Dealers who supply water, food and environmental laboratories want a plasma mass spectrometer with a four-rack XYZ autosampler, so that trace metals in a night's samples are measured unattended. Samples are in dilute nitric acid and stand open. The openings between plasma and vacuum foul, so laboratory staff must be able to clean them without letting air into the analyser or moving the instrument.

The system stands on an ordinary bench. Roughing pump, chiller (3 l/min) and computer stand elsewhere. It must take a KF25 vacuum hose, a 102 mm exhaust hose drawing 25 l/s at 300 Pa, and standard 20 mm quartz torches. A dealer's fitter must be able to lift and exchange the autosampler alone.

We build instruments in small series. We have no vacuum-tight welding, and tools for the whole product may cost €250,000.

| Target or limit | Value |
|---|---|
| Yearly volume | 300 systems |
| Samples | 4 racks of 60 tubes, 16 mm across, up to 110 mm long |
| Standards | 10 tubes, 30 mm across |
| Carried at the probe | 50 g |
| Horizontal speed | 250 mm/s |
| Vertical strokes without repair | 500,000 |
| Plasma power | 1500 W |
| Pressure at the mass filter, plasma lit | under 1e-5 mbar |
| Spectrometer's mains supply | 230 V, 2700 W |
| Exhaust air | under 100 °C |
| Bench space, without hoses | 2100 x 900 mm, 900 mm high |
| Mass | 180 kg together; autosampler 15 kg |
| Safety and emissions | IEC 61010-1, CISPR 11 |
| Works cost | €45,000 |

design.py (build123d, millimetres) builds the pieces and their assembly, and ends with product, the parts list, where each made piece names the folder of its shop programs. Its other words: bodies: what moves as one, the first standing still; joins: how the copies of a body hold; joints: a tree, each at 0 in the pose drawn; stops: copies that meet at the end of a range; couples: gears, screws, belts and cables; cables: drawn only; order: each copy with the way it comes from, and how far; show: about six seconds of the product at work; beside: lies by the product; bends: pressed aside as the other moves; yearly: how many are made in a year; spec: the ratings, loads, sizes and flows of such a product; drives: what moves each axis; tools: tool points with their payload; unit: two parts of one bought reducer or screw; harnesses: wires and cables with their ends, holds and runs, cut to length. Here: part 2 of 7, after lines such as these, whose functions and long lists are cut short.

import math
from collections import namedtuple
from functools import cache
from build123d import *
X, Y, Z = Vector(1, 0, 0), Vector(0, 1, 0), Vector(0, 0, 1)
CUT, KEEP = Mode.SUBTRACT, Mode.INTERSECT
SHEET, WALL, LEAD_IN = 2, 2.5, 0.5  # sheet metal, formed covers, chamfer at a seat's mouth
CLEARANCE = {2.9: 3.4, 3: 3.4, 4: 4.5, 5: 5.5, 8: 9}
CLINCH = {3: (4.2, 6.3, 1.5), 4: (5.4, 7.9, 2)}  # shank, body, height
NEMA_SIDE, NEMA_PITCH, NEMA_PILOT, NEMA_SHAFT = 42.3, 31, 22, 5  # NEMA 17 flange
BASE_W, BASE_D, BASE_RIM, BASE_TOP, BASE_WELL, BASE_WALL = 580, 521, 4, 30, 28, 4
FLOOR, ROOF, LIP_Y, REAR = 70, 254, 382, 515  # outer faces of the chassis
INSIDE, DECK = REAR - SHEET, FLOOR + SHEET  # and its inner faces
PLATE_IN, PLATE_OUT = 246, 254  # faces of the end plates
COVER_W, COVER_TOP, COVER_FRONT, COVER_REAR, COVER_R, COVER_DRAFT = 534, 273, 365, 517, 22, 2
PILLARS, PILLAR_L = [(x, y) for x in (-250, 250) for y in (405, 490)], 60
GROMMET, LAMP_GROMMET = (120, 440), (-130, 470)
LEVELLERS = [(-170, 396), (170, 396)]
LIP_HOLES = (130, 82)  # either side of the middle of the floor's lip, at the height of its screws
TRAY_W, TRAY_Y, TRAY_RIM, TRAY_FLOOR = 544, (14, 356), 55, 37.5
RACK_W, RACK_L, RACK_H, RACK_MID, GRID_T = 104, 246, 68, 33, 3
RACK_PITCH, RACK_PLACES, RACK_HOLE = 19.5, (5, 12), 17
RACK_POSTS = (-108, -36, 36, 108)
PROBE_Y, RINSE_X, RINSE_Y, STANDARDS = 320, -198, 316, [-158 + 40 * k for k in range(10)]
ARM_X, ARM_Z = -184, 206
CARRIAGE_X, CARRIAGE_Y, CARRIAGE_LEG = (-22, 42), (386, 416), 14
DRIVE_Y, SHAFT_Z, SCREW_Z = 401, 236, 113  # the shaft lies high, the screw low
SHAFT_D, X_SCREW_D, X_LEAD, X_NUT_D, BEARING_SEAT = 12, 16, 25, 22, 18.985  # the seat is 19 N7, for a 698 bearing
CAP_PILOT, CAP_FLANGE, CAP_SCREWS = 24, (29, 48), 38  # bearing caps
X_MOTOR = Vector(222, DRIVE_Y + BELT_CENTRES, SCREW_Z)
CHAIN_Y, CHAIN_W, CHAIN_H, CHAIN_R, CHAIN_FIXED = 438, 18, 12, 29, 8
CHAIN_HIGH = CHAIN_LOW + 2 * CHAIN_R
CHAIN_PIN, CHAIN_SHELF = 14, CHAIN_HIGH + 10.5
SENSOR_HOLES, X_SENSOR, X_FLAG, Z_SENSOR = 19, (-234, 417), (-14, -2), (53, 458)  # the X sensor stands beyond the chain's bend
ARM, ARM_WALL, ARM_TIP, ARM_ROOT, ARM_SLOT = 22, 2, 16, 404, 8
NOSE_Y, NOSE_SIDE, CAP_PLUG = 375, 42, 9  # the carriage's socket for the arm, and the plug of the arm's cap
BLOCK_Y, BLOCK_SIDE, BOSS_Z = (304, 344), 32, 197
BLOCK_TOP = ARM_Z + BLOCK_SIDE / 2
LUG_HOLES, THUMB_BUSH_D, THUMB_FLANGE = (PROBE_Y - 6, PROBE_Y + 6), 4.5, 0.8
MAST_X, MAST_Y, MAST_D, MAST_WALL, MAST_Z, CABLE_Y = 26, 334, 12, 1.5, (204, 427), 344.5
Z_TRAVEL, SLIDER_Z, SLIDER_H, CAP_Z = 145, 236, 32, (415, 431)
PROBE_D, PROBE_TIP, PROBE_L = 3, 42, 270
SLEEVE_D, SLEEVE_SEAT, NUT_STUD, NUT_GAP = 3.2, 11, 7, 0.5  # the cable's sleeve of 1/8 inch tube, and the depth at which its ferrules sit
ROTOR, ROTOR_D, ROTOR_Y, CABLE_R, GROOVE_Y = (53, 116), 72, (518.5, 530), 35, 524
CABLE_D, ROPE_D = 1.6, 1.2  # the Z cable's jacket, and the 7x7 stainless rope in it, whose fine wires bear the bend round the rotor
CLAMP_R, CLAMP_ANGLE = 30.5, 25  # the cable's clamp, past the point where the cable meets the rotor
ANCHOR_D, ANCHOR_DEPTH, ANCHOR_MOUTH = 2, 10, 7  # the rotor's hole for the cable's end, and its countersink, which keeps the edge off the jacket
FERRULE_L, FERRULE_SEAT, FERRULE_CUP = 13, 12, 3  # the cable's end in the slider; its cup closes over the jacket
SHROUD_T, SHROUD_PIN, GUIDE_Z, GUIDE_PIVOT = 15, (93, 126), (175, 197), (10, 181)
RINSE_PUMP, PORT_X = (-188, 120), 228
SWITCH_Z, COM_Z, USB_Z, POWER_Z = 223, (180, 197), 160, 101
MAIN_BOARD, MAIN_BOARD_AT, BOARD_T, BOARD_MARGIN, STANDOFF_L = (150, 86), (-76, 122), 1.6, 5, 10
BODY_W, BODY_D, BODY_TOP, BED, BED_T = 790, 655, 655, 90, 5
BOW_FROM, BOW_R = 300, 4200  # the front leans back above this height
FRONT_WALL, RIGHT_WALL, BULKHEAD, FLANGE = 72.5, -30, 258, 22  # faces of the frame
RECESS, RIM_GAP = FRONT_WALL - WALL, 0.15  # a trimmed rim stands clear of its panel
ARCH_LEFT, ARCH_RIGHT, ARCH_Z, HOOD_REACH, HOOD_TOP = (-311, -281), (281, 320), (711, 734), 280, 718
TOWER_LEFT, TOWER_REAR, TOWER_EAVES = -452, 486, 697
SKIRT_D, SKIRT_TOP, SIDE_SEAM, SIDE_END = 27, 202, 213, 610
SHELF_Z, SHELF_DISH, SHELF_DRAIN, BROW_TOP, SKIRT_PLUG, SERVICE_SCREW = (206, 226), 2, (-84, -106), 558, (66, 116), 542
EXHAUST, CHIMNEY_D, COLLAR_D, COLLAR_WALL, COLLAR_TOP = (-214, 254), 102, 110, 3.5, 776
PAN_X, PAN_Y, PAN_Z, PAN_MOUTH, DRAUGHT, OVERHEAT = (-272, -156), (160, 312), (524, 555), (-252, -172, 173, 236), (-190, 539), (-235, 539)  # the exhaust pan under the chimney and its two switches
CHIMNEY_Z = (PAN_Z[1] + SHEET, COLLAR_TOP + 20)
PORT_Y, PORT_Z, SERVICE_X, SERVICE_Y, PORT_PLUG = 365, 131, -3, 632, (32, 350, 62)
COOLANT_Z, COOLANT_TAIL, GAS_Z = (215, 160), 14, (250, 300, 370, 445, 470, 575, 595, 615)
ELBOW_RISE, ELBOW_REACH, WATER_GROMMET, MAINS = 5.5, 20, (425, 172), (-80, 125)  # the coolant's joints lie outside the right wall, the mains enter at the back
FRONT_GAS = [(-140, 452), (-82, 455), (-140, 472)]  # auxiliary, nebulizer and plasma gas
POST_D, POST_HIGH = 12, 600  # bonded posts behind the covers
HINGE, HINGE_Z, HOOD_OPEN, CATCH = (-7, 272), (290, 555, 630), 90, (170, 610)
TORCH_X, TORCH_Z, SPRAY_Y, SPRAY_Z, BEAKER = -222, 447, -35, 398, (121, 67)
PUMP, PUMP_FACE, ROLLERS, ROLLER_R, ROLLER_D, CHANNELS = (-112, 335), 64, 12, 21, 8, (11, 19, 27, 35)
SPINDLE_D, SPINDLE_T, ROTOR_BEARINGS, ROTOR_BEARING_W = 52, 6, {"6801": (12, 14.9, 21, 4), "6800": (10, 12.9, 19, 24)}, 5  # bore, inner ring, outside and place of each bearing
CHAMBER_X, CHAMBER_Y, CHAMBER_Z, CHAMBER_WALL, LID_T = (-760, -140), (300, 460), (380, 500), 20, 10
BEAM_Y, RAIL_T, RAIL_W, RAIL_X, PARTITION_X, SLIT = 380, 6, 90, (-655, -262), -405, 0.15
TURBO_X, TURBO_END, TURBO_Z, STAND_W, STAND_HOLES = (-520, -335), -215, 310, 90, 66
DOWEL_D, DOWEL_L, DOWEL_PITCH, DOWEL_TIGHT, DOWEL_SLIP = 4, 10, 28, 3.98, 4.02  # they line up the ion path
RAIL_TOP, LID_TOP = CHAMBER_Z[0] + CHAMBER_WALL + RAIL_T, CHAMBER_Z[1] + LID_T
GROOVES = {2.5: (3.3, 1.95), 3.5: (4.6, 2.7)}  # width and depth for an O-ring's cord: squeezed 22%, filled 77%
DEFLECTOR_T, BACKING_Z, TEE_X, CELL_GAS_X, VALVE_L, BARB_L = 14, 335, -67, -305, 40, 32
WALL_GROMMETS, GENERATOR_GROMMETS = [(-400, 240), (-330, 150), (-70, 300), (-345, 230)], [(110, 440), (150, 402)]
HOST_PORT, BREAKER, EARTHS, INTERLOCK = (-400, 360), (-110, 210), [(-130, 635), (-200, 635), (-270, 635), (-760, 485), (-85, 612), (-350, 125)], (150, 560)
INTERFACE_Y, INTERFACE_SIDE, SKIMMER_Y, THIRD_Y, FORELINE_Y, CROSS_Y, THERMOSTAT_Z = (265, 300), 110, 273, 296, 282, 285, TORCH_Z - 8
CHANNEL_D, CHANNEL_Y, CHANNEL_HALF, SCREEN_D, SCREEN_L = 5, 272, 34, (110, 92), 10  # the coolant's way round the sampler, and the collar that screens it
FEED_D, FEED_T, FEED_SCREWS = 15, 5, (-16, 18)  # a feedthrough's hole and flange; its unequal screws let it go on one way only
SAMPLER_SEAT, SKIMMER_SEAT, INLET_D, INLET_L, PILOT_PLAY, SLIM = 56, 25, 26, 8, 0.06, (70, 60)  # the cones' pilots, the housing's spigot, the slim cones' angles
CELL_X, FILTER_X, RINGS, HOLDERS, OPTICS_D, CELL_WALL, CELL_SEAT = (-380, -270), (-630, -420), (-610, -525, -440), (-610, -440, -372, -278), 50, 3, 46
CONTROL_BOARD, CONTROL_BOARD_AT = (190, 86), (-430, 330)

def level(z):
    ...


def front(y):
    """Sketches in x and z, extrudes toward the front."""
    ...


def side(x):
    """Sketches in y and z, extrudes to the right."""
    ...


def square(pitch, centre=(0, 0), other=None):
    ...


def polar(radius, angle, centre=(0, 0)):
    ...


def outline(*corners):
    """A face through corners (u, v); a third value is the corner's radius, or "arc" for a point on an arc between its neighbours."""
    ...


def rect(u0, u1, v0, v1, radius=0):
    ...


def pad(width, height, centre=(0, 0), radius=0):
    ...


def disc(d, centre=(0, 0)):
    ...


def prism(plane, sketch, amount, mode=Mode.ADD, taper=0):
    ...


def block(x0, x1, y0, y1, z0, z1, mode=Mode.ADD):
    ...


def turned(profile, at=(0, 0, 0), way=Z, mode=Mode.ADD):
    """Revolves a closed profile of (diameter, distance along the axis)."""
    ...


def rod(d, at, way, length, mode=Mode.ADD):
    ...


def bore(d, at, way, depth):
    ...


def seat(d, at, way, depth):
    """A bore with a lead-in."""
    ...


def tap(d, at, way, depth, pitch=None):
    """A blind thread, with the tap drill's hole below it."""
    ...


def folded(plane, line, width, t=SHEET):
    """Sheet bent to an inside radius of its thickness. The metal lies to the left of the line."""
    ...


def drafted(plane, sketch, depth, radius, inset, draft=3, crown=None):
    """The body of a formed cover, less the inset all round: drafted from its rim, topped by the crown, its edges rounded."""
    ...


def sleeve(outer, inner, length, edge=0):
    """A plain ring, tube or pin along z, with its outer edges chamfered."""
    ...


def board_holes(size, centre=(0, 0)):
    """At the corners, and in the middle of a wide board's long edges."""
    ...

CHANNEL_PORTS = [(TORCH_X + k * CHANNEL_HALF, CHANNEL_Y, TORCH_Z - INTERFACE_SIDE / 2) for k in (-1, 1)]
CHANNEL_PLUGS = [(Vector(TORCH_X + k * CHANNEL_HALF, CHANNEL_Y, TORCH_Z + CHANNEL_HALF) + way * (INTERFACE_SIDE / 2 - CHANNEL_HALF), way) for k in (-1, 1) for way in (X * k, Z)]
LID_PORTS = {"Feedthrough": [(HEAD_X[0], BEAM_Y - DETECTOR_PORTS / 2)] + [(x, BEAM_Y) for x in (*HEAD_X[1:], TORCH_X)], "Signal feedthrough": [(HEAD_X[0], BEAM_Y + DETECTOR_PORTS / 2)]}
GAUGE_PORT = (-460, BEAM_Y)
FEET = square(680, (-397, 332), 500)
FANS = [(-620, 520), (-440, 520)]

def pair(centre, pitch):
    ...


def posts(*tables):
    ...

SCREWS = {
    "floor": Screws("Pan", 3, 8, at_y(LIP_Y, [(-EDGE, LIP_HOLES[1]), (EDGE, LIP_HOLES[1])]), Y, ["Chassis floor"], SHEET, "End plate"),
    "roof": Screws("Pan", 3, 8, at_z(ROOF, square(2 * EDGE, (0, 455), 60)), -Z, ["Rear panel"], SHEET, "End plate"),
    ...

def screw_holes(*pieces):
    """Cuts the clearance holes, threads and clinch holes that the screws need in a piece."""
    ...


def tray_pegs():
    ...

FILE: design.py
@cache
def tray_body(inset):
    rim, length = Plane((0, sum(TRAY_Y) / 2, TRAY_RIM), X, -Z), TRAY_Y[1] - TRAY_Y[0]
    with BuildPart() as body:
        add(drafted(rim, pad(TRAY_W, length, radius=25), TRAY_RIM - TRAY_FLOOR + WALL, 4, inset, 5))
        for corner in square(TRAY_W - 52, other=length - 52):  # feet
            add(drafted(rim, pad(51, 51, corner, 24), TRAY_RIM - BASE_WELL, 4, inset, 5))
        for peg in tray_pegs():
            turned([(0, -1), (12 + 0.8 * inset, -1), (5 + 0.8 * inset, 2.5), (0, 2.5)], (*peg, TRAY_FLOOR - WALL + inset), Z, CUT)
        for rib in [p for pitch in (60, 180) for p in square(TRAY_W + 2, (0, sum(TRAY_Y) / 2), pitch)] + [p for pitch in (120, 360) for p in square(pitch, (0, sum(TRAY_Y) / 2), length + 2)]:
            turned([(0, -1), (17 + 2.1 * inset, -1), (11.5 + 2.1 * inset, 1), (0, 17 + 2.9 * inset)], (*rib, TRAY_FLOOR - WALL), Z, CUT)  # gussets
    return body.part


def make_tray():
    with BuildPart() as part:
        add(tray_body(0))
        add(tray_body(WALL), mode=CUT)
    return part.part


def rack_places(size, radius):
    return [place * pad(size, size, radius=radius) for place in GridLocations(RACK_PITCH, RACK_PITCH, *RACK_PLACES).local_locations]


def rack_uprights(step):
    """Sections of the end panels and side posts. They narrow by a step under each grid."""
    ends = [pad(68 - 4 * step, 3.4, (0, k * (RACK_L / 2 - 1.7))) for k in (-1, 1)]
    return ends + [pad(3.4, 18 - 4 * step, (k * (RACK_W / 2 - 1.7), y)) for k in (-1, 1) for y in RACK_POSTS]


def rack_window(way):
    """The window in an end panel, drawn out to where its slide ends."""
    with BuildPart() as window:
        prism(Plane((0, way * (RACK_L / 2 + 30), 19), X, Y * -way), pad(39, 23, radius=3), 33.5, taper=1)
    return window.part


def make_rack_frame():
    with BuildPart() as part:
        prism(level(0), pad(RACK_W, RACK_L, radius=5), GRID_T)
        prism(level(0), rack_places(12, 3), GRID_T, CUT)  # seats for the tubes' round ends
        for step, top in enumerate((RACK_MID, RACK_H - GRID_T, RACK_H)):
            prism(level(GRID_T), rack_uprights(step), top - GRID_T, taper=0.6)
        add([rack_window(-1), rack_window(1)], mode=CUT)
    return part.part


def rack_grid(step, height):
    """5 x 12 places for 16 mm tubes. The notches fit the uprights at that height."""
    thinner = (height - GRID_T) * math.tan(math.radians(0.6))
    with BuildPart() as part:
        prism(level(0), pad(RACK_W - 2 * thinner, RACK_L - 2 * thinner, radius=5), GRID_T)
        prism(level(0), rack_places(RACK_HOLE, 4), GRID_T, CUT)
        for box in (upright.bounding_box() for upright in rack_uprights(step)):
            block(box.min.X + thinner, box.max.X - thinner, box.min.Y + thinner, box.max.Y - thinner, 0, GRID_T, CUT)
    return part.part


def make_rack_middle_grid():
    return rack_grid(1, RACK_MID)


def make_rack_top_grid():
    return rack_grid(2, RACK_H - GRID_T)


def make_standards_rack():
    """Ten slit sockets for 30 mm tubes, and the rinse station's bracket."""
    with BuildPart() as part:
        prism(level(0), rect(RINSE_X - 14, STANDARDS[-1] + 20, -23, 20, 8), WALL)
        for x in STANDARDS:
            turned([(30.6, WALL), (36, WALL), (34.8, 52), (31.8, 52)], (x, 0, 0))
            prism(front(-10), outline((x - 1.5, 10), (x + 1.5, 10), (x + 3.5, 53), (x - 3.5, 53)), 10, CUT)
            bore(12, (x, 0, 0), Z, WALL)
        prism(level(WALL), pad(19, 32, (RINSE_X, RINSE_Y - PROBE_Y), 9), 16, taper=1)
        prism(Plane((RINSE_X, RINSE_Y - PROBE_Y, WALL + 16), X, -Z), pad(14.3, 27.3, radius=6.9), 16, CUT, 0.6)  # a self-holding taper
    return part.part


def make_rinse_station():
    """Two wells fed from below, which overflow into a cup that drains by the upper barb."""
    with BuildPart() as part:
        prism(level(0), pad(14, 27, radius=6.75), 18)
        prism(level(100), pad(22, 40, (0, 3), 10.5), 20)
        for y in (-6.5, 6.5):
            rod(13.2, (0, y, 18), Z, 82)
            rod(4.4, (0, y, 24), -X, 18)  # for tube of 3.2 bore
        rod(6, (0, 17, 104.5), -X, 22)  # for tube of 4.8 bore
        prism(level(102), pad(18, 36, (0, 3), 8.5), 18, CUT)
        prism(level(102), pad(13.6, 26.6, radius=6.5), 10)  # weir
        prism(level(101), pad(10.6, 23.6, radius=5), 11, CUT)
        for y in (-6.5, 6.5):
            bore(10, (0, y, 20), Z, 82)
            bore(2.2, (0, y, 24), -X, 18)
        bore(3.8, (0, 17, 104.5), -X, 22)
    return part.part


# ---------------------------------------------------------------- autosampler: chassis


def make_chassis_floor():
    with BuildPart() as part:
        folded(side(-PLATE_OUT), [(LIP_Y, FLOOR + 20), (LIP_Y, FLOOR), (INSIDE, FLOOR)], 2 * PLATE_OUT)
        prism(level(FLOOR), [disc(CLEARANCE[4], p) for p in PILLARS] + [disc(CLINCH[4][0], p) for p in LEVELLERS] + [disc(20, GROMMET)], SHEET, CUT)
        prism(front(LIP_Y), [disc(4, (k * LIP_HOLES[0], LIP_HOLES[1])) for k in (-1, 1)], -SHEET, CUT)
        screw_holes("Chassis floor")
    return part.part


def make_rear_panel():
    with BuildPart() as part:
        folded(side(-PLATE_OUT), [(REAR, FLOOR), (REAR, ROOF), (LIP_Y, ROOF), (LIP_Y, ROOF - 13)], 2 * PLATE_OUT)
        prism(front(REAR), rect(-263.8, 263.8, FLOOR, ROOF - 12, 2), SHEET)
        ports = [pad(13, 19.2, (PORT_X, SWITCH_Z)), pad(13, 12, (PORT_X, USB_Z)), disc(16.2, (PORT_X, POWER_Z))]  # rocker, USB-B, 24 V
        ports += [pad(17.6, 10, (PORT_X, z), 2) for z in COM_Z]  # DE-9
        drives = [disc(NEMA_PILOT + 0.3, ROTOR), disc(38, RINSE_PUMP), pad(120, 46, (-163, 203), 5)]
        prism(front(REAR), ports + drives + [disc(CLINCH[3][0], p) for p in board_holes(MAIN_BOARD, MAIN_BOARD_AT)], SHEET, CUT)
        bore(20, (*LAMP_GROMMET, ROOF), -Z, SHEET)
        screw_holes("Rear panel")
    return part.part


def make_filler_strip():
    with BuildPart() as part:
        folded(side(-240), [(492, ROOF), (INSIDE, ROOF), (INSIDE, COVER_TOP - 3.5)], 480)
        ear = [(PLATE_OUT + 0.5, 260), (PLATE_OUT + 0.5, ROOF - 11), (263.8, ROOF - 11), (263.8, 251), (258, 264, "arc"), (245, 269.5)]  # closes the cover's corner
        prism(front(INSIDE), outline(*ear, *[(-x, *rest) for x, *rest in ear[::-1]]), SHEET)
        screw_holes("Filler strip")
    return part.part


def make_access_cover():
    with BuildPart() as part:
        prism(front(REAR), pad(152, 74, (-163, 203), 6), -SHEET)
        screw_holes("Access cover")
    return part.part


def make_right_end_plate():
    with BuildPart() as part:
        prism(side(PLATE_IN), rect(LIP_Y + SHEET, INSIDE, DECK, ROOF - SHEET, 3), PLATE_OUT - PLATE_IN)
        prism(side(PLATE_OUT), pad(CAP_FLANGE[0] + 0.6, CAP_FLANGE[1] + 0.6, (DRIVE_Y, SCREW_Z), 8.3), -4, CUT)
        seat(CAP_PILOT, (PLATE_OUT - 4, DRIVE_Y, SCREW_Z), -X, 4)
        seat(SHAFT_D + 0.03, (PLATE_IN, DRIVE_Y, SHAFT_Z), X, 2)
        for x, y in PILLARS[2:]:
            tap(4, (x, y, DECK), Z, 10)
        screw_holes("End plate")
    return part.part


def make_left_end_plate():
    with BuildPart() as part:
        mirror(make_right_end_plate(), Plane.YZ)
    return part.part


def make_bearing_cap():
    """Comes off outward with its bearing, so that belt and shim ring can be changed in place"""
    with BuildPart() as part:
        rod(CAP_PILOT - 0.04, (0, 0, 0), Z, 4)
        prism(level(4), pad(*CAP_FLANGE, radius=8), 4)
        seat(BEARING_SEAT, (0, 0, 0), Z, 6)
        bore(16, (0, 0, 0), Z, 8)
        for point in pair((0, 0), CAP_SCREWS):
            bore(CLEARANCE[3], (*point, 8), -Z, 4)
            bore(6, (*point, 8), -Z, 2)
    return part.part


def make_guide_shaft():
    end = PLATE_IN + 2
    with BuildPart() as part:
        add(sleeve(SHAFT_D, 0, 2 * end, LEAD_IN))
        tap(5, (0, 0, 0), Z, 12)
        tap(5, (0, 0, 2 * end), -Z, 12)
    return part.part


def make_motor_bracket():
    with BuildPart() as part:
        folded(front(X_MOTOR.Y + 21), [(X_MOTOR.X, SCREW_Z + 21), (X_MOTOR.X, DECK), (PLATE_IN - 4, DECK)], 42)
        bore(NEMA_PILOT + 0.3, X_MOTOR, X, SHEET)
        prism(level(DECK), [pad(3.4, 7, p[:2], 1.7) for p in SCREWS["motor bracket"].seats], SHEET, CUT)  # slots to tension the belt
        screw_holes("Motor bracket")
    return part.part


def circuit_board(size, holes=()):
    with BuildPart() as part:
        prism(level(0), pad(*size), BOARD_T)
        prism(level(0), [disc(3.2, p) for p in board_holes(size)] + list(holes), BOARD_T, CUT)
    return part.part


def make_main_board():
    return circuit_board(MAIN_BOARD)


# ---------------------------------------------------------------- autosampler: carriage and arm


def make_carriage():
    (left, right), (face, back) = CARRIAGE_X, CARRIAGE_Y
    with BuildPart() as part:
        prism(front(back), outline((left, SCREW_Z - 16), (CARRIAGE_LEG, SCREW_Z - 16), (CARRIAGE_LEG, 180, 8), (right, 180, 2), (right, 250, 2), (left, 250, 2)), back - face)
        prism(front(face), pad(NOSE_SIDE, NOSE_SIDE, (left + NOSE_SIDE / 2, ARM_Z), 2), face - NOSE_Y)
        seat(21, (right, DRIVE_Y, SHAFT_Z), -X, right - left)  # two ball bushes 12 x 21 x 30
        seat(X_NUT_D + 0.1, (CARRIAGE_LEG, DRIVE_Y, SCREW_Z), -X, 30)
        bore(X_SCREW_D + 2, (left, DRIVE_Y, SCREW_Z), X, 6)
        prism(front(NOSE_Y), pad(ARM + 0.3, ARM + 0.3, (-0.15, ARM_Z - 0.15), 3.05), NOSE_Y - ARM_ROOT, CUT)  # the arm lies against its roof and its right wall
        bore(16, (0, face, ARM_Z), Y, back - face)
        seat(NEMA_PILOT + 0.1, (0, back, ARM_Z), -Y, 2.5)
        prism(front(face + 4), [disc(6, p) for p in square(NEMA_PITCH, (0, ARM_Z))], face + 4 - NOSE_Y, CUT)
        bore(5, (left, 395, ARM_Z), X, 11.5)  # M5, presses the arm to the right
        bore(5, SCREWS["arm below"].seats[0], Z, 10.5)  # M5, presses it up
        bore(5.5, SCREWS["coupling front"].seats[0], Z, NOSE_SIDE / 2)  # for the key
        for x, _, z in SCREWS["bushes"].seats:
            bore(4, (x, face, z), Y, 6)  # M4
        screw_holes("Carriage")
    return part.part


def nut_nose(play):
    """The two flats by which the collar keeps the X nut from turning."""
    return (disc(X_NUT_D + play, (DRIVE_Y, SCREW_Z)) & pad(19 + play, 30, (DRIVE_Y, SCREW_Z))).faces()[0]


def make_nut_collar():
    with BuildPart() as part:
        prism(side(CARRIAGE_LEG), pad(31, 32, (DRIVE_Y - 0.5, SCREW_Z), 3), 3)
        prism(side(CARRIAGE_LEG), nut_nose(0.2), 3, CUT)
        screw_holes("Nut collar")
    return part.part


def make_chain_bracket():
    back = CARRIAGE_Y[1]
    with BuildPart() as part:
        folded(side(-21), [(CHAIN_Y + 16, CHAIN_SHELF), (back, CHAIN_SHELF), (back, 126)], 43)
        prism(front(back), rect(*X_FLAG, DECK + 6, 128), -SHEET)  # the X home flag
        screw_holes("Chain bracket")
    return part.part


def make_chain_end():
    """A fork whose two pins snap into the chain's last link."""
    low = CHAIN_HIGH - CHAIN_H / 2
    with BuildPart() as part:
        prism(level(low), pad(12, 31, (CHAIN_PIN, CHAIN_Y), 2), CHAIN_SHELF - SHEET - low)
        prism(level(low), pad(12, CHAIN_W + 0.6, (CHAIN_PIN, CHAIN_Y)), CHAIN_H + 0.5, CUT)
        tongue = [(5, 6.5), (6, 6.5), (6, 1.7), (14, 1.7), (14, 3.7), (8, 3.7), (8, 8.4), (5, 8.4)]  # the wires are tied to it
        prism(front(CHAIN_Y + 2.5), Pos(CHAIN_PIN, CHAIN_HIGH) * outline(*tongue), 5)
        for way in (Y, -Y):
            rod(3, Vector(CHAIN_PIN, CHAIN_Y, CHAIN_HIGH) - way * (CHAIN_W / 2 + 0.3), way, 1.3)
        screw_holes("Chain end")
    return part.part


def make_coupling():
    with BuildPart() as part:
        add(sleeve(14, 0, 30, LEAD_IN))
        seat(NEMA_SHAFT + 0.02, (0, 0, 0), Z, 15)
        seat(NEMA_SHAFT + 0.02, (0, 0, 30), -Z, 15)
        for z in (6, 24):
            bore(3, (0, 0, z), Y, 7)  # M3, on the shafts' flats
    return part.part


def make_arm():
    with BuildPart() as part:
        prism(front(ARM_ROOT), pad(ARM, ARM, (0, ARM_Z), 3), ARM_ROOT - ARM_TIP)
        prism(front(ARM_ROOT), pad(ARM - 2 * ARM_WALL, ARM - 2 * ARM_WALL, (0, ARM_Z), 1), ARM_ROOT - ARM_TIP, CUT)
        prism(level(ARM_Z), rect(-ARM_SLOT / 2, ARM_SLOT / 2, 0, NOSE_Y - 5, 3.5), ARM, CUT)  # the nut goes in at the tip; the root is a closed tube
        bore(5.5, SCREWS["coupling front"].seats[0], Z, ARM)  # for the key
        turned([(0, 0), (5.4, 0), (CLEARANCE[3], 1), (0, 1)], SCREWS["arm cap"].seats[0], Z, CUT)  # the Y block slips over the sunk head
        screw_holes("Arm")
    return part.part


def make_arm_cap():
    """Its plug fills the tube, and its tongue closes the slot."""
    plug, tongue = ARM / 2 - ARM_WALL - 0.1, ARM_SLOT / 2 - 0.03
    flank = [(plug, -plug, 2), (plug, plug - 1), (tongue + 3.2, plug - 1), (tongue + 3.2, plug - 3, 1.55), (tongue, plug - 3, 1.55), (tongue, ARM / 2)]
    with BuildPart() as part:
        prism(front(ARM_TIP), pad(ARM, ARM, (0, ARM_Z), 3), 3)
        prism(front(ARM_TIP), Pos(0, ARM_Z - 0.1) * outline(*flank, *[(-x, *rest) for x, *rest in flank[::-1]]), -CAP_PLUG)
        seat(5.1, (0, ARM_TIP + CAP_PLUG, ARM_Z), -Y, 8)  # the Y screw's journal runs here
        bore(3, (0, ARM_TIP + 5, ARM_Z), -Z, 10)  # M3
    return part.part


# ---------------------------------------------------------------- autosampler: Z drive


def make_y_block():
    half, (y0, y1) = BLOCK_SIDE / 2, BLOCK_Y
    with BuildPart() as part:
        prism(level(BLOCK_TOP), outline((-half, y0, 2), (half, y0, 2), (half, MAST_Y - 10, 6.5), (MAST_X + 10, MAST_Y - 10, 8), (MAST_X + 10, y1, 8), (-half, y1, 2)), -BLOCK_SIDE)
        block(half, MAST_X + 10, y0, y1, ARM_Z - half, BOSS_Z, CUT)
        prism(front(y1), pad(ARM + 0.4, ARM + 0.4, (-0.17, ARM_Z - 0.17), 3.03), y1 - y0, CUT)  # four gib screws take up the play
        seat(MAST_D + 0.1, (MAST_X, MAST_Y, BLOCK_TOP), -Z, BLOCK_TOP - MAST_Z[0])
        bore(3, (MAST_X, MAST_Y, BOSS_Z), Z, 8)  # M3
        bore(3, (MAST_X, MAST_Y, 212), X, 10)  # M3
        prism(level(BLOCK_TOP), [disc(THUMB_BUSH_D, (0, y)) for y in LUG_HOLES], -5, CUT)
        screw_holes("Y block")
    return part.part


def make_thumb_bush():
    tight = THUMB_BUSH_D + 0.08
    with BuildPart() as part:
        turned([(3.2, 0), (7, 0), (7, -THUMB_FLANGE), (tight, -THUMB_FLANGE), (tight, -4.5), (tight - 0.6, -4.8), (3.2, -4.8)])
    return part.part


def make_probe_guide():
    """Steadies the probe; its tail is the Y home flag."""
    left = BLOCK_SIDE / 2 + 0.1
    with BuildPart() as part:
        prism(level(BOSS_Z), outline((left, PROBE_Y - 8, 1), (MAST_X + 8, PROBE_Y - 8, 7), (MAST_X + 8, BLOCK_Y[1], 3), (MAST_X + 4, BLOCK_Y[1]), (MAST_X + 4, 380, 1), (MAST_X - 4, 380, 1),
                                     (MAST_X - 4, BLOCK_Y[1]), (left, BLOCK_Y[1], 1)), -SHEET)
        bore(PROBE_D + 0.3, (MAST_X, PROBE_Y, BOSS_Z), -Z, SHEET)
        screw_holes("Probe guide")
    return part.part


def make_mast():
    return sleeve(MAST_D, MAST_D - 2 * MAST_WALL, MAST_Z[1] - MAST_Z[0])


def make_z_slider():
    top = SLIDER_Z + SLIDER_H
    with BuildPart() as part:
        flank = [(5, PROBE_Y - 7, 2), (9.5, MAST_Y, 20), (4.5, CABLE_Y + 5.5, 2)]
        prism(level(SLIDER_Z), outline(*[(MAST_X + x, y, r) for x, y, r in flank], *[(MAST_X - x, y, r) for x, y, r in flank[::-1]]), SLIDER_H)
        seat(MAST_D + 0.2, (MAST_X, MAST_Y, top), -Z, SLIDER_H)
        seat(PROBE_D + 0.1, (MAST_X, PROBE_Y, top), -Z, SLIDER_H)
        seat(3.1, (MAST_X, CABLE_Y, top), -Z, FERRULE_SEAT)  # for the cable's swaged end
        for x, _, z in SCREWS["probe"].seats:
            bore(3, (x, PROBE_Y, z), -Y, 7)  # M3
        bore(3, (MAST_X, CABLE_Y, top - 6), Y, 6)  # M3
    return part.part


def make_cable_ferrule():
    """Swaged on the bare rope."""
    with BuildPart() as part:
        rod(3, (0, 0, 0), Z, FERRULE_L)
        bore(ROPE_D, (0, 0, 0), Z, FERRULE_L)
        bore(CABLE_D, (0, 0, FERRULE_L), -Z, FERRULE_CUP)
    return part.part


def make_mast_cap():
    with BuildPart() as part:
        prism(level(CAP_Z[0]), rect(MAST_X - 8.5, MAST_X + 8.5, MAST_Y - 10, CABLE_Y + 6.5, 6.5), CAP_Z[1] - CAP_Z[0])
        seat(MAST_D + 0.1, (MAST_X, MAST_Y, CAP_Z[0]), Z, MAST_Z[1] - CAP_Z[0])
        tap(6, (MAST_X, CABLE_Y, CAP_Z[1]), -Z, 9)
        bore(2, (MAST_X, CABLE_Y, CAP_Z[0]), Z, 8)
        bore(3, (MAST_X, MAST_Y, 421), -Y, 10)  # M3
    return part.part


def make_sleeve_nut():
    """Knurled. The sleeve passes through it; its M6 end squeezes the sleeve's ferrule on the floor of the hole before its shoulder seats."""
    hole = SLEEVE_D + 0.1
    with BuildPart() as part:
        turned([(hole, -NUT_STUD), (4.8, -NUT_STUD), (6, 0.6 - NUT_STUD), (6, -2), (4.7, -2), (4.7, 0), (8, 0), (9, 0.5), (9, 12.5), (8, 13), (hole, 13)])
    return part.part


ROTOR_GROOVE = (2 * CABLE_R - CABLE_D, GROOVE_Y - ROTOR_Y[0] - 1, GROOVE_Y - ROTOR_Y[0] + 1)
ANCHOR, ANCHOR_WAY = Vector(*polar(ROTOR_D / 2, -CLAMP_ANGLE), GROOVE_Y - ROTOR_Y[0]), -Vector(*polar(1, -CLAMP_ANGLE))


def make_z_rotor():
    width, groove, (root, near, far) = ROTOR_Y[1] - ROTOR_Y[0], GROOVE_Y - ROTOR_Y[0], ROTOR_GROOVE
    with BuildPart() as part:
        turned([(0, 0), (ROTOR_D, 0), (ROTOR_D, near), (root, near), (root, far), (ROTOR_D, far), (ROTOR_D, width - 0.5), (ROTOR_D - 1, width), (0, width)])
        seat(NEMA_SHAFT + 0.02, (0, 0, 0), Z, width)
        bore(4, (0, 0, groove), Y, 14)  # M4, on the shaft's flat
        bore(5, (0, 14, groove), Y, ROTOR_D / 2)
        bore(3, (*polar(CLAMP_R, -CLAMP_ANGLE), 0), Z, width)  # M3, the cable's clamp
        anchor = [(0, 0), (ANCHOR_MOUTH, 0), (ANCHOR_D, (ANCHOR_MOUTH - ANCHOR_D) / 2), (ANCHOR_D, ANCHOR_DEPTH), (0, ANCHOR_DEPTH + 0.3 * ANCHOR_D)]
        turned(anchor, ANCHOR, ANCHOR_WAY, CUT)  # the cable's end turns in here
    return part.part

def make_rotor_shroud():
    notch = [(109, 112), (103, 112, 2), (103, 124, 2), (109, 124)]
    with BuildPart() as part:
        prism(front(REAR), outline((8, 72, 2), (109, 72, 2), *notch, (109, 180, 2), (35, 180), (26, 171), (26, ROTOR[1]), (8, ROTOR[1], 2)), -SHROUD_T)
        block(20, 34, REAR, REAR + SHROUD_T, ROTOR[1], ROTOR[1] + 27, CUT)
        prism(front(REAR), disc(ROTOR_D + 13, ROTOR), -6)  # the rim runs on behind the cable
        bore(ROTOR_D + 1, (ROTOR[0], REAR, ROTOR[1]), Y, SHROUD_T)  # keeps the cable in its groove when it pushes
        prism(front(REAR), disc(2.95, SHROUD_PIN), -SHROUD_T, CUT)
        screw_holes("Rotor shroud")
    return part.part


def make_guide_block():
    cable = ROTOR[0] - CABLE_R
    with BuildPart() as part:
        prism(front(REAR), rect(3, 25, *GUIDE_Z, 1), 0.3 - SHROUD_T)
        tap(6, (cable, GROOVE_Y, GUIDE_Z[1]), -Z, 9)
        bore(2, (cable, GROOVE_Y, GUIDE_Z[0]), Z, 14)
        prism(front(REAR), disc(7.2, GUIDE_PIVOT), -SHROUD_T, CUT)  # swivels on a spacer
    return part.part


def make_z_flag():
    """On the Z motor's rear shaft; it enters its sensor when the probe is up"""
    with BuildPart() as part:
        rod(14, (0, 0, -0.8), Z, 6.8)
        prism(level(-0.8), Rot(0, 0, math.degrees(Z_TRAVEL / CABLE_R) - 90) * outline((-8, 0, "arc"), (0, -8), (38, -4, 1), (38, 4, 1), (0, 8)), 1.6)
        seat(NEMA_SHAFT + 0.1, (0, 0, 6), -Z, 7)
        bore(3, (0, 0, 2), Y, 12)  # M3
    return part.part


# ---------------------------------------------------------------- spectrometer: covers


def bow(z, inset=0):
    """How far the front's surface lies behind its foot at that height."""
    return BOW_R - math.sqrt((BOW_R - inset) ** 2 - max(z - BOW_FROM, 0) ** 2)


def bowed(inset, right=100):
    """All that lies behind the front's surface."""
    with BuildPart() as body:
        prism(side(right), outline((inset, 0), (inset, BOW_FROM), (bow(550, inset), 550, "arc"), (bow(800, inset), 800), (500, 800), (500, 0)), -1000)
    return body.part


def hollow(body):
    """A formed cover: its body less the same body one wall smaller."""
    with BuildPart() as part:
        add(body(0))
        add(body(WALL), mode=CUT)
    return part.part


@cache
def left_cover_body(inset):
    rim, foot, right = front(FRONT_WALL - RIM_GAP), SHELF_Z[1] + 2, ARCH_LEFT[0] - 0.5
    with BuildPart() as body:
        add(drafted(rim, rect(-BODY_W, TOWER_LEFT + 40, foot + 0.5, BODY_TOP + 8), 90, 10, inset, 1.5, bowed(inset)))
        add(drafted(rim, outline((TOWER_LEFT, foot), (right, foot), (right, 733), (-385, 721, "arc"), (TOWER_LEFT, TOWER_EAVES + 2)), 90, 5, inset, 1.5, Pos(0, -2, 0) * bowed(inset)))
    return body.part


def make_left_cover():
    return hollow(left_cover_body)


@cache
def right_cover_body(inset):
    rim, depth, foot, left = side(RIGHT_WALL + RIM_GAP), -RIGHT_WALL - RIM_GAP, SIDE_SEAM + 7, ARCH_RIGHT[1] + 0.5
    with BuildPart() as body:
        add(drafted(rim, outline((left, foot), (TOWER_REAR, foot), (TOWER_REAR, TOWER_EAVES), (400, 722, "arc"), (left, 733)), depth, 6, inset))
        add(drafted(rim, rect(TOWER_REAR - 40, SIDE_END, foot + 0.5, BODY_TOP + 3), depth - 2, 8, inset))
    return body.part


def right_cover_openings():
    return [rect(560, 596, 413, 538, 4)]  # air inlet


def make_right_cover():
    with BuildPart() as part:
        add(hollow(right_cover_body))
        prism(side(0), right_cover_openings(), -8, CUT)
    return part.part


@cache
def arch_left_leg_body(inset):
    (left, right), foot, top = ARCH_LEFT, SHELF_Z[0], ARCH_Z[0]
    return drafted(front(FRONT_WALL - RIM_GAP), outline((left, foot), (right, foot), (right + bow(500), 500, "arc"), (right + bow(top), top), (left, top)), 90, 4, inset, 1.2, bowed(inset))


def make_arch_left_leg():
    return hollow(arch_left_leg_body)


@cache
def arch_right_leg_body(inset):
    return drafted(side(RIGHT_WALL + RIM_GAP), rect(*ARCH_RIGHT, SIDE_SEAM, ARCH_Z[0]), -RIGHT_WALL - RIM_GAP, 4, inset, 1.5)


def make_arch_right_leg():
    return hollow(arch_right_leg_body)


@cache
def arch_top_body(inset):
    face = round(bow(ARCH_Z[0]))
    plan = outline((ARCH_LEFT[0], face), (face - ARCH_RIGHT[0], face), (0, ARCH_RIGHT[0]), (0, ARCH_RIGHT[1]), (-50, ARCH_RIGHT[1]), (ARCH_LEFT[0], 59))
    return drafted(level(ARCH_Z[0] + 0.5), plan, ARCH_Z[1] - ARCH_Z[0] - 0.5, 8, inset)


def make_arch_top():
    return hollow(arch_top_body)


def diagonal(reach):
    """The upright plane that cuts the corner off at that distance along both faces."""
    return Plane((-reach / 2, reach / 2, 0), (1, 1, 0), (1, -1, 0))


@cache
def tower_roof_body(inset):
    radius = 520
    plan = outline((TOWER_LEFT, FRONT_WALL + 0.5), (-298, FRONT_WALL + 0.5), (RIGHT_WALL - 0.5, 340.5), (RIGHT_WALL - 0.5, TOWER_REAR), (-80, TOWER_REAR), (TOWER_LEFT, 114))
    with BuildPart() as crown:
        rod(2 * (radius - inset), (-560, -300, 734 - radius), (1, 1, 0), 1200)
    return drafted(level(BODY_TOP + RIM_GAP), plan, 90, 6, inset, crown=crown.part)


def tower_roof_openings():
    return [disc(COLLAR_D + 1, EXHAUST)]


def make_tower_roof():
    with BuildPart() as part:
        add(hollow(tower_roof_body))
        prism(level(BODY_TOP), tower_roof_openings(), 90, CUT)
    return part.part


@cache
def hood_body(inset):
    return drafted(diagonal(HOOD_REACH + 30), rect(-300, 300, SIDE_SEAM - 25, HOOD_TOP), 260, 9, inset, 1.5, bowed(inset, -inset))


def hood_openings():
    """Seen along the corner's diagonal: the window and the gap round the inlet fascia. The first values are measured along the faces from the corner."""
    corners = [(-310, BROW_TOP + 1, 0), (-220, BROW_TOP + 1, 0), (-211, 700, 0), (-205.5, 704, "arc"), (-200, 700, 0), (-205, 624, 0), (-34, 624, 8), (-34, BROW_TOP + 9, 0),
               (20, BROW_TOP + 9, 4), (137, 504, 4), (137, SIDE_SEAM - 10, 0), (-310, SIDE_SEAM - 10, 0)]
    at_hinge = [(277, SIDE_SEAM - 10, 0), (300, SIDE_SEAM - 10, 0), (300, HOOD_TOP + 5, 0), (265, HOOD_TOP + 5, 0), (265, ARCH_Z[0] - 1, 0), (277, ARCH_Z[0] - 1, 0)]
    return [outline(*[(along / math.sqrt(2), z, radius) for along, z, radius in points]) for points in (corners, at_hinge)]


def make_hood():
    with BuildPart() as part:
        add(hollow(hood_body))
        split(bisect_by=diagonal(HOOD_REACH))
        split(bisect_by=level(SIDE_SEAM))
        prism(diagonal(HOOD_REACH + 10), hood_openings(), 260, CUT)
    return part.part


def make_hood_liner():
    """Spreads the hinges' load over the hood's side, and is the magnet's counter plate"""
    with BuildPart() as part:
        prism(side(-WALL), rect(142, HINGE[1] - 7, 235, 695, 6), -SHEET)
    return part.part


@cache
def inlet_fascia_body(inset):
    rim, left, low, high = front(124), ARCH_LEFT[1] - 20, SIDE_SEAM - 20, BROW_TOP + 20
    with BuildPart() as underside:
        prism(side(10), outline((0, 529 + 1.2 * inset), (130, 449 + 1.2 * inset), (130, 600), (0, 600)), -340)
    with BuildPart() as body:
        add(drafted(rim, rect(left, 0, low, high), 124 - RECESS, 5, inset, 1.2))  # back of the recess
        add(drafted(rim, rect(left + 2, 0, 440, high - 2), 119, 6, inset, 1.2, underside.part))  # brow
        add(drafted(rim, rect(-24, 0, low + 2, high - 4), 96, 5, inset, 1.2))  # cheek
    return body.part


def inlet_fascia_openings():
    left = ARCH_LEFT[1] + 1
    edge = outline((left - 20, 200), (left, 200), (left + bow(400), 400, "arc"), (left + bow(570) + 0.5, 570), (left - 20, 570))
    return [edge, disc(62, (TORCH_X, TORCH_Z)), pad(SPINDLE_D + 2, SPINDLE_D + 2, PUMP, 5), rect(-155, -124, 410, 482, 5), rect(-92, -72, 410, 482, 5)]


def inlet_fascia_slant():
    return [outline((7, BROW_TOP + 5), (134, 491), (134, BROW_TOP + 15), (7, BROW_TOP + 15))]


def make_inlet_fascia():
    with BuildPart() as part:
        add(hollow(inlet_fascia_body))
        block(ARCH_LEFT[1], 10, 0, 130, SIDE_SEAM + 3, BROW_TOP, KEEP)
        prism(front(80), inlet_fascia_openings(), 80, CUT)
        prism(side(5), inlet_fascia_slant(), -15, CUT)
        screw_holes("Inlet fascia")
    return part.part


@cache
def front_skirt_body(inset):
    return drafted(front(SKIRT_D), rect(-BODY_W, 0, BED + 0.5, SKIRT_TOP), SKIRT_D, 7, inset)


def make_front_skirt():
    return hollow(front_skirt_body)


@cache
def front_stripe_body(inset):
    return drafted(front(SKIRT_D), rect(-BODY_W, ARCH_LEFT[0] - 0.5, SHELF_Z[0], SHELF_Z[1] + 2), SKIRT_D, 3.5, inset)


def make_front_stripe():
    return hollow(front_stripe_body)


def make_side_stripe():
    with BuildPart() as part:
        prism(side(0), rect(ARCH_RIGHT[1] + 1, TOWER_REAR, SIDE_SEAM - 7, SIDE_SEAM + 6, 1), 1.5)
    return part.part


@cache
def shelf_body(inset):
    rim, depth = level(SHELF_Z[0] + RIM_GAP), SHELF_Z[1] - SHELF_Z[0] - RIM_GAP
    with BuildPart() as body:
        add(drafted(rim, outline((-492, -3, 10), (-460, -135, 32), (-52, -135, 32), (-20, -3, 10)), depth, 7, inset))
        add(drafted(rim, rect(ARCH_LEFT[1] + 2, -27, -40, RECESS - 1, 10), depth, 7, inset))  # floor of the recess
        dish = outline((-474, 14, 6), (-449, 121, 18), (-63, 121, 18), (-38, 14, 6))
        prism(Plane((0, 0, SHELF_Z[1] + 1.5 - 1.4 * inset), X, -Z), dish, SHELF_DISH + 1.5 - 0.4 * inset, CUT, 45)  # spills run to its drain
    return body.part


def shelf_openings():
    return [disc(6, SHELF_DRAIN)]


def make_shelf():
    with BuildPart() as part:
        add(hollow(shelf_body))
        prism(level(SHELF_Z[1]), shelf_openings(), -8, CUT)
    return part.part


POST_LENGTHS = {"low": FRONT_WALL - WALL, "high": FRONT_WALL - bow(POST_HIGH, WALL) - 0.02, "side": -RIGHT_WALL - WALL, "shelf": SHELF_Z[1] - SHELF_Z[0] - SHELF_DISH - WALL, "arch": ARCH_Z[1] - WALL - BODY_TOP}
POST_SLANT = math.degrees(math.asin((POST_HIGH - BOW_FROM) / BOW_R))


def post(length, slant=0):
    with BuildPart() as part:
        rod(POST_D, (0, 0, 0), Z, length + 2)
        split(bisect_by=Plane(Pos(0, 0, length) * Rot(-slant, 0, 0)), keep=Keep.BOTTOM)
        tap(4, (0, 0, 0), Z, 10)
    return part.part


def make_low_post():
    return post(POST_LENGTHS["low"])


def make_high_post():
    return post(POST_LENGTHS["high"], POST_SLANT)


def make_side_post():
    return post(POST_LENGTHS["side"])


def make_shelf_post():
    return post(POST_LENGTHS["shelf"])


def make_arch_post():
    return post(POST_LENGTHS["arch"])


def make_exhaust_collar():
    return sleeve(COLLAR_D, COLLAR_D - 2 * COLLAR_WALL, COLLAR_TOP - BODY_TOP)


def make_chimney():
    return sleeve(CHIMNEY_D, CHIMNEY_D - 2 * SHEET, CHIMNEY_Z[1] - CHIMNEY_Z[0])


def make_exhaust_pan():
    """Leads all that leaves the torch box's slots into the chimney"""
    (x0, x1), (y0, y1), (low, top) = PAN_X, PAN_Y, PAN_Z
    with BuildPart() as part:
        folded(side(x0 + 5), [(y0, top), (y0, low), (y1, low), (y1, top)], x1 - x0 - 10)
        folded(front(y1 - 5), [(x0, top), (x0, low), (x1, low), (x1, top)], y1 - y0 - 10)
        for x in (x0, x1 - SHEET):
            block(x, x + SHEET, y0, y1, low + 10, top)
        for y in (y0, y1 - SHEET):
            block(x0 + SHEET + 0.5, x1 - SHEET - 0.5, y, y + SHEET, low + 10, top)
        prism(level(low), rect(*PAN_MOUTH, 3), SHEET, CUT)
        prism(front(y0), [disc(10.4, DRAUGHT), disc(10.4, OVERHEAT)], -SHEET, CUT)
    return part.part


def make_exhaust_lid():
    with BuildPart() as part:
        prism(level(PAN_Z[1]), rect(*PAN_X, *PAN_Y, 1), SHEET)
        bore(CHIMNEY_D - 2 * SHEET, (*EXHAUST, PAN_Z[1]), Z, SHEET)
    return part.part




def make_plinth():
    (x0, x1), (y0, y1), top, t = (-775, -20), (36, 628), BED - BED_T, 3
    with BuildPart() as part:
        folded(side(x0 + 7), [(y1, 4), (y1, top), (y0, top), (y0, 4)], x1 - x0 - 14, t)
        folded(front(y1 - 7), [(x1, 4), (x1, top), (x0, top), (x0, 4)], y1 - y0 - 14, t)
        tips = [p[:2] for s in SCREWS.values() if s.into == "Bed plate" and s.way.Z < 0 for p in s.seats if p[0] < x1 and p[1] < y1]
        prism(level(top), [disc(7, p) for p in tips], -t, CUT)
        prism(side(x0), [pad(60, 36, (y, 0), 5) for _, y in FEET[:2]], x1 - x0, CUT)  # a spanner reaches the feet
        screw_holes("Plinth")
    return part.part


def make_bed_plate():
    with BuildPart() as part:
        prism(level(BED), rect(-BODY_W + 4, -5, 20, BODY_D - 3, 5), -BED_T)
        prism(level(BED), rect(-26, -11, 630, 646, 3), -BED_T, CUT)  # drains the well under the coolant's couplings, behind the plinth
        screw_holes("Bed plate")
    return part.part


def cross_wall(y, top_end):
    """A wall across the frame with four flanges to the rear; the top one ends short of the torch bay."""
    x0, x1, top = -BODY_W + SHEET, RIGHT_WALL - SHEET, BODY_TOP - SHEET
    folded(level(BED + 5), [(x0, y + FLANGE), (x0, y), (x1, y), (x1, y + FLANGE)], top - BED - 10)
    folded(side(x0 + 5), [(y, 200), (y, BED), (y + FLANGE, BED)], x1 - x0 - 30)
    folded(side(x0 + 5), [(y + FLANGE, top), (y, top), (y, 500)], top_end - x0 - 5)


def make_front_wall():
    with BuildPart() as part:
        cross_wall(FRONT_WALL, -460)
        prism(front(FRONT_WALL), [disc(62, (TORCH_X, TORCH_Z)), pad(SPINDLE_D + 2, SPINDLE_D + 2, PUMP, 4), *[disc(10.4, p) for p in FRONT_GAS]], -SHEET, CUT)
        screw_holes("Front wall")
    return part.part


def make_bulkhead():
    with BuildPart() as part:
        cross_wall(BULKHEAD, -460)
        windows = [disc(SCREEN_D[0] + 6, (TORCH_X, TORCH_Z)), pad(120, 280, (EXHAUST[0], BODY_TOP), 6)] + [disc(40, p) for p in WALL_GROMMETS]
        prism(front(BULKHEAD), windows + [disc(CLINCH[3][0], p) for p in board_holes(CONTROL_BOARD, CONTROL_BOARD_AT)], -SHEET, CUT)
        screw_holes("Bulkhead")
    return part.part


def make_right_wall():
    """It stands between the coolant's couplings and all that carries mains."""
    back = BODY_D - SHEET
    with BuildPart() as part:
        folded(level(BED + 5), [(RIGHT_WALL, FRONT_WALL + 1), (RIGHT_WALL, back), (RIGHT_WALL - FLANGE, back)], BODY_TOP - SHEET - BED - 5)
        folded(front(back - 5), [(RIGHT_WALL - FLANGE, BED), (RIGHT_WALL, BED), (RIGHT_WALL, 200)], back - FRONT_WALL - 6)
        slots = [pad(36, 6, (578, z), 2.9) for z in range(420, 540, 12)]
        prism(side(RIGHT_WALL), [disc(44, (PORT_Y, PORT_Z)), rect(612, 641, 280, 490, 5), disc(20, WATER_GROMMET), disc(8, INTERLOCK)] + slots, -SHEET, CUT)
        prism(side(RIGHT_WALL), rect(130, 252, 370, 530, 12), -SHEET, CUT)  # behind the hood: a hand reaches the cones over the lowered torch box
        screw_holes("Right wall")
    return part.part


def make_left_panel():
    back = BODY_D - SHEET
    with BuildPart() as part:
        folded(level(BED), [(-BODY_W + FLANGE, back), (-BODY_W, back), (-BODY_W, FRONT_WALL + 0.5)], BODY_TOP - SHEET - BED)
        prism(side(-BODY_W), rect(SKIRT_D + 0.5, 80, BED, SHELF_Z[1] + 1), SHEET)
        prism(side(-BODY_W), [pad(100, 5, (170, z), 2.4) for z in range(120, 200, 12)], SHEET, CUT)
        screw_holes("Left panel")
    return part.part


def make_back_panel():
    top = BODY_TOP - SHEET
    with BuildPart() as part:
        prism(front(BODY_D), rect(-BODY_W, RIGHT_WALL, BED, top - 5), SHEET)
        folded(side(-BODY_W + 25), [(BODY_D, 500), (BODY_D, top), (BODY_D - FLANGE, top)], BODY_W + RIGHT_WALL - 50)
        prism(front(BODY_D), [pad(2 * math.sqrt(56**2 - z**2), 7, (x, middle + z), 3.4) for x, middle in FANS for z in range(-45, 46, 10)], SHEET, CUT)
        prism(front(BODY_D), [pad(13, 12, HOST_PORT), pad(22, 44.5, BREAKER), disc(20.4, MAINS)], SHEET, CUT)  # USB-B, breaker, gland M20
        screw_holes("Back panel")
    return part.part


def make_top_panel():
    near, right = FRONT_WALL + 0.5, RIGHT_WALL - 0.5
    with BuildPart() as part:
        prism(level(BODY_TOP), rect(-BODY_W, right, near, BODY_D, 2), -SHEET)
        bore(CHIMNEY_D + 0.4, (*EXHAUST, BODY_TOP), -Z, SHEET)
        screw_holes("Top panel")
    return part.part


def make_right_skirt():
    with BuildPart() as part:
        folded(front(SIDE_END), [(-FLANGE, BED), (0, BED), (0, SIDE_SEAM + 6)], SIDE_END - SKIRT_D - 1)
        block(-SHEET, 0, SKIRT_D, ARCH_RIGHT[1] + 0.5, SIDE_SEAM - 1, SIDE_SEAM + 6, CUT)
        prism(side(0), rect(PORT_Y - 32, PORT_Y + 32, BED - 20, PORT_Z + 32, 16), -FLANGE, CUT)
        bore(12.7, (0, *SKIRT_PLUG), -X, SHEET)
        screw_holes("Right skirt")
    return part.part


def make_service_panel():
    with BuildPart() as part:
        folded(level(BED), [(SERVICE_X, SIDE_END + 1), (SERVICE_X, BODY_D + SHEET), (RIGHT_WALL - 26, BODY_D + SHEET)], 540)
        ports = [disc(d + 0.4, (SERVICE_Y, z)) for d, heights in ((10, GAS_Z), (16, COOLANT_Z)) for z in heights]
        prism(side(SERVICE_X), ports, -SHEET, CUT)
        screw_holes("Service panel")
    return part.part


def make_shelf_bracket():
    with BuildPart() as part:
        folded(side(-435), [(FRONT_WALL, 163), (FRONT_WALL, SHELF_Z[0]), (-105, SHELF_Z[0])], 360, 3)
        prism(level(SHELF_Z[0]), pad(26, 26, (SHELF_DRAIN[0] + 4, SHELF_DRAIN[1] - 4), 4), -3, CUT)
        screw_holes("Shelf bracket")
    return part.part


# ---------------------------------------------------------------- spectrometer: vacuum system and ion optics


def chamber_plan(inset, radius):
    return rect(CHAMBER_X[0] + inset, CHAMBER_X[1] - inset, CHAMBER_Y[0] + inset, CHAMBER_Y[1] - inset, radius)


def groove(d, cord, at, way):
    """For an O-ring of that bore in a face; it lies against the inner wall, toward the vacuum."""
    width, depth = GROOVES[cord]
    turned([(d, 0), (d + 2 * width, 0), (d + 2 * width, depth), (d, depth)], at, way, CUT)


def lid_groove(offset):
    """The inner wall of the lid seal's groove, moved outward."""
    return chamber_plan(CHAMBER_WALL - 3 - offset, 21 + offset)


RAIL_DOWELS = [(x, BEAM_Y) for x in RAIL_X]
OPTICS_DOWELS = [p for x in (*HOLDERS, PARTITION_X, TORCH_X) for p in pair((x, BEAM_Y), DOWEL_PITCH)]


def make_vacuum_chamber():
    width, depth = GROOVES[3.5]
    with BuildPart() as part:
        prism(level(CHAMBER_Z[0]), chamber_plan(0, 0), CHAMBER_Z[1] - CHAMBER_Z[0])
        prism(level(CHAMBER_Z[0] + CHAMBER_WALL), chamber_plan(CHAMBER_WALL, 18), CHAMBER_Z[1], CUT)
        prism(level(CHAMBER_Z[1]), (lid_groove(width) - lid_groove(0)).faces()[0], -depth, CUT)
        for x in TURBO_X:
            seat(100, (x, BEAM_Y, CHAMBER_Z[0]), Z, CHAMBER_WALL)  # the turbo pump's first and second inlet
        seat(INLET_D, (TORCH_X, CHAMBER_Y[0], TORCH_Z), Y, CHAMBER_WALL)
        for point in SCREWS["gate valve"].seats:
            bore(8, point, -Y, 7)
        prism(level(RAIL_TOP - RAIL_T), [disc(DOWEL_TIGHT, p) for p in RAIL_DOWELS], -DOWEL_L / 2 - 2, CUT)
        screw_holes("Vacuum chamber")
    return part.part


def make_chamber_lid():
    with BuildPart() as part:
        prism(level(CHAMBER_Z[1]), chamber_plan(0, 3), LID_T)
        prism(level(CHAMBER_Z[1]), [disc(FEED_D, p) for p in posts(LID_PORTS)], LID_T, CUT)
        prism(level(CHAMBER_Z[1]), [disc(16, GAUGE_PORT), disc(10, (CELL_GAS_X, BEAM_Y))], LID_T, CUT)  # M16 x 1.5, M10 x 1
        prism(level(CHAMBER_Z[1]), [disc(4, p[:2]) for p in SCREWS["heads"].seats], LID_T, CUT)  # M4, outside the seal
        screw_holes("Chamber lid")
    return part.part


def make_chamber_stand():
    high = CHAMBER_Z[0] - BED
    with BuildPart() as part:
        folded(front(STAND_W / 2), [(-28, 0), (3, 0), (3, high - 3), (32, high - 3)], STAND_W, 3)
        prism(level(0), [disc(CLEARANCE[5], p) for p in pair((-16, 0), STAND_HOLES) + pair((19, 0), STAND_HOLES)], high, CUT)
        bore(36, (-5, 0, BACKING_Z - BED), X, 10)  # for the backing hose
    return part.part


def make_interface_housing():
    """The skimmer's tip stands 10 behind the sampler's. The foreline pumps the room between them to 3 mbar, the turbo pump's third inlet the room behind the skimmer to 0.06 mbar.
    The coolant runs round three sides of the sampler's seat: 500 W into the cone warm the thermostat by 15 degrees."""
    axis, (face, back), half = (TORCH_X, TORCH_Z), INTERFACE_Y, INTERFACE_SIDE / 2
    outer, inner = 27.5, 20.5
    with BuildPart() as part:
        prism(front(back), pad(INTERFACE_SIDE, INTERFACE_SIDE, axis, 8), back - face)
        prism(front(back), disc(INLET_D - PILOT_PLAY, axis), -INLET_L)
        seat(SAMPLER_SEAT, (TORCH_X, face, TORCH_Z), Y, SKIMMER_Y - face)
        seat(SKIMMER_SEAT, (TORCH_X, SKIMMER_Y, TORCH_Z), Y, THIRD_Y - SKIMMER_Y)
        bore(10.5, (TORCH_X, THIRD_Y, TORCH_Z), Y, back + INLET_L - THIRD_Y)
        well = outline(polar(outer, -135), (0, -outer, "arc"), polar(outer, -45), (*polar(24, -37), "arc"), polar(inner, -45), (0, -inner, "arc"), polar(inner, -135), (*polar(24, -143), "arc"))
        prism(front(SKIMMER_Y), Pos(*axis) * well, -18, CUT)  # leads to the foreline
        bore(17, (TORCH_X, FORELINE_Y, TORCH_Z - half), Z, 32)
        groove(60, 2.5, (TORCH_X, face, TORCH_Z), Y)
        groove(50, 2.5, (TORCH_X, back, TORCH_Z), -Y)
        bore(16, (TORCH_X - half, CROSS_Y, TORCH_Z), X, half)
        for port in CHANNEL_PORTS:
            bore(CHANNEL_D, port, Z, INTERFACE_SIDE)
            tap(10, port, Z, 7.5, pitch=1)
        bore(CHANNEL_D, (TORCH_X - half, CHANNEL_Y, TORCH_Z + CHANNEL_HALF), X, INTERFACE_SIDE)
        for point, way in CHANNEL_PLUGS:
            tap(8, point, -way, 7)
        tap(4, (TORCH_X + half, FORELINE_Y, THERMOSTAT_Z), -X, 8)
        screw_holes("Interface housing")
    return part.part


def make_screen_collar():
    """Closes the screen between torch box and interface, and is the RF's way back. Its back lies on z = 0."""
    fixing = SCREWS["screen collar"]
    with BuildPart() as part:
        add(sleeve(*SCREEN_D, SCREEN_L))
        for x, _, z in fixing.seats:
            bore(CLEARANCE[3], (x - TORCH_X, z - TORCH_Z, 0), Z, SCREEN_L)
            bore(6, (x - TORCH_X, z - TORCH_Z, fixing.grip), Z, SCREEN_L)
    return part.part


def spread(angle, length):
    """How much wider a cone of that angle gets along that length."""
    return 2 * length * math.tan(math.radians(angle / 2))


def cone(screws_of, flange, height, orifice, angles, tip, throat, pilot=0):
    """On a flange of 3, with its outer and inner angle. A pilot 1.5 long centres it."""
    back = -1.5 if pilot else 0
    mouth = min(orifice + spread(angles[1], height - throat - back), 20)
    inside = [(orifice, height), (orifice, height - throat), (mouth, height - throat - (mouth - orifice) / spread(angles[1], 1))] + [(mouth, back)] * (mouth == 20)
    step = [(pilot - 0.6, back), (pilot, back + 0.3), (pilot, 0)] if pilot else []
    with BuildPart() as part:
        turned([(flange, 0), (flange, 3), (tip + spread(angles[0], height - 3), 3), (tip, height), *inside, *step])
        prism(level(back), [disc(CLEARANCE[3], (x - TORCH_X, z - TORCH_Z)) for x, _, z in SCREWS[screws_of].seats], 3 - back, CUT)
    return part.part


def make_sampler_cone():
    return cone("sampler", 84, 12, 1.1, (90, 90), 3, 0.5, SAMPLER_SEAT - PILOT_PLAY)


def make_skimmer_cone():
    return cone("skimmer", 40, 10, 0.9, SLIM, 1, 0.05, SKIMMER_SEAT - PILOT_PLAY)  # with a knife edge
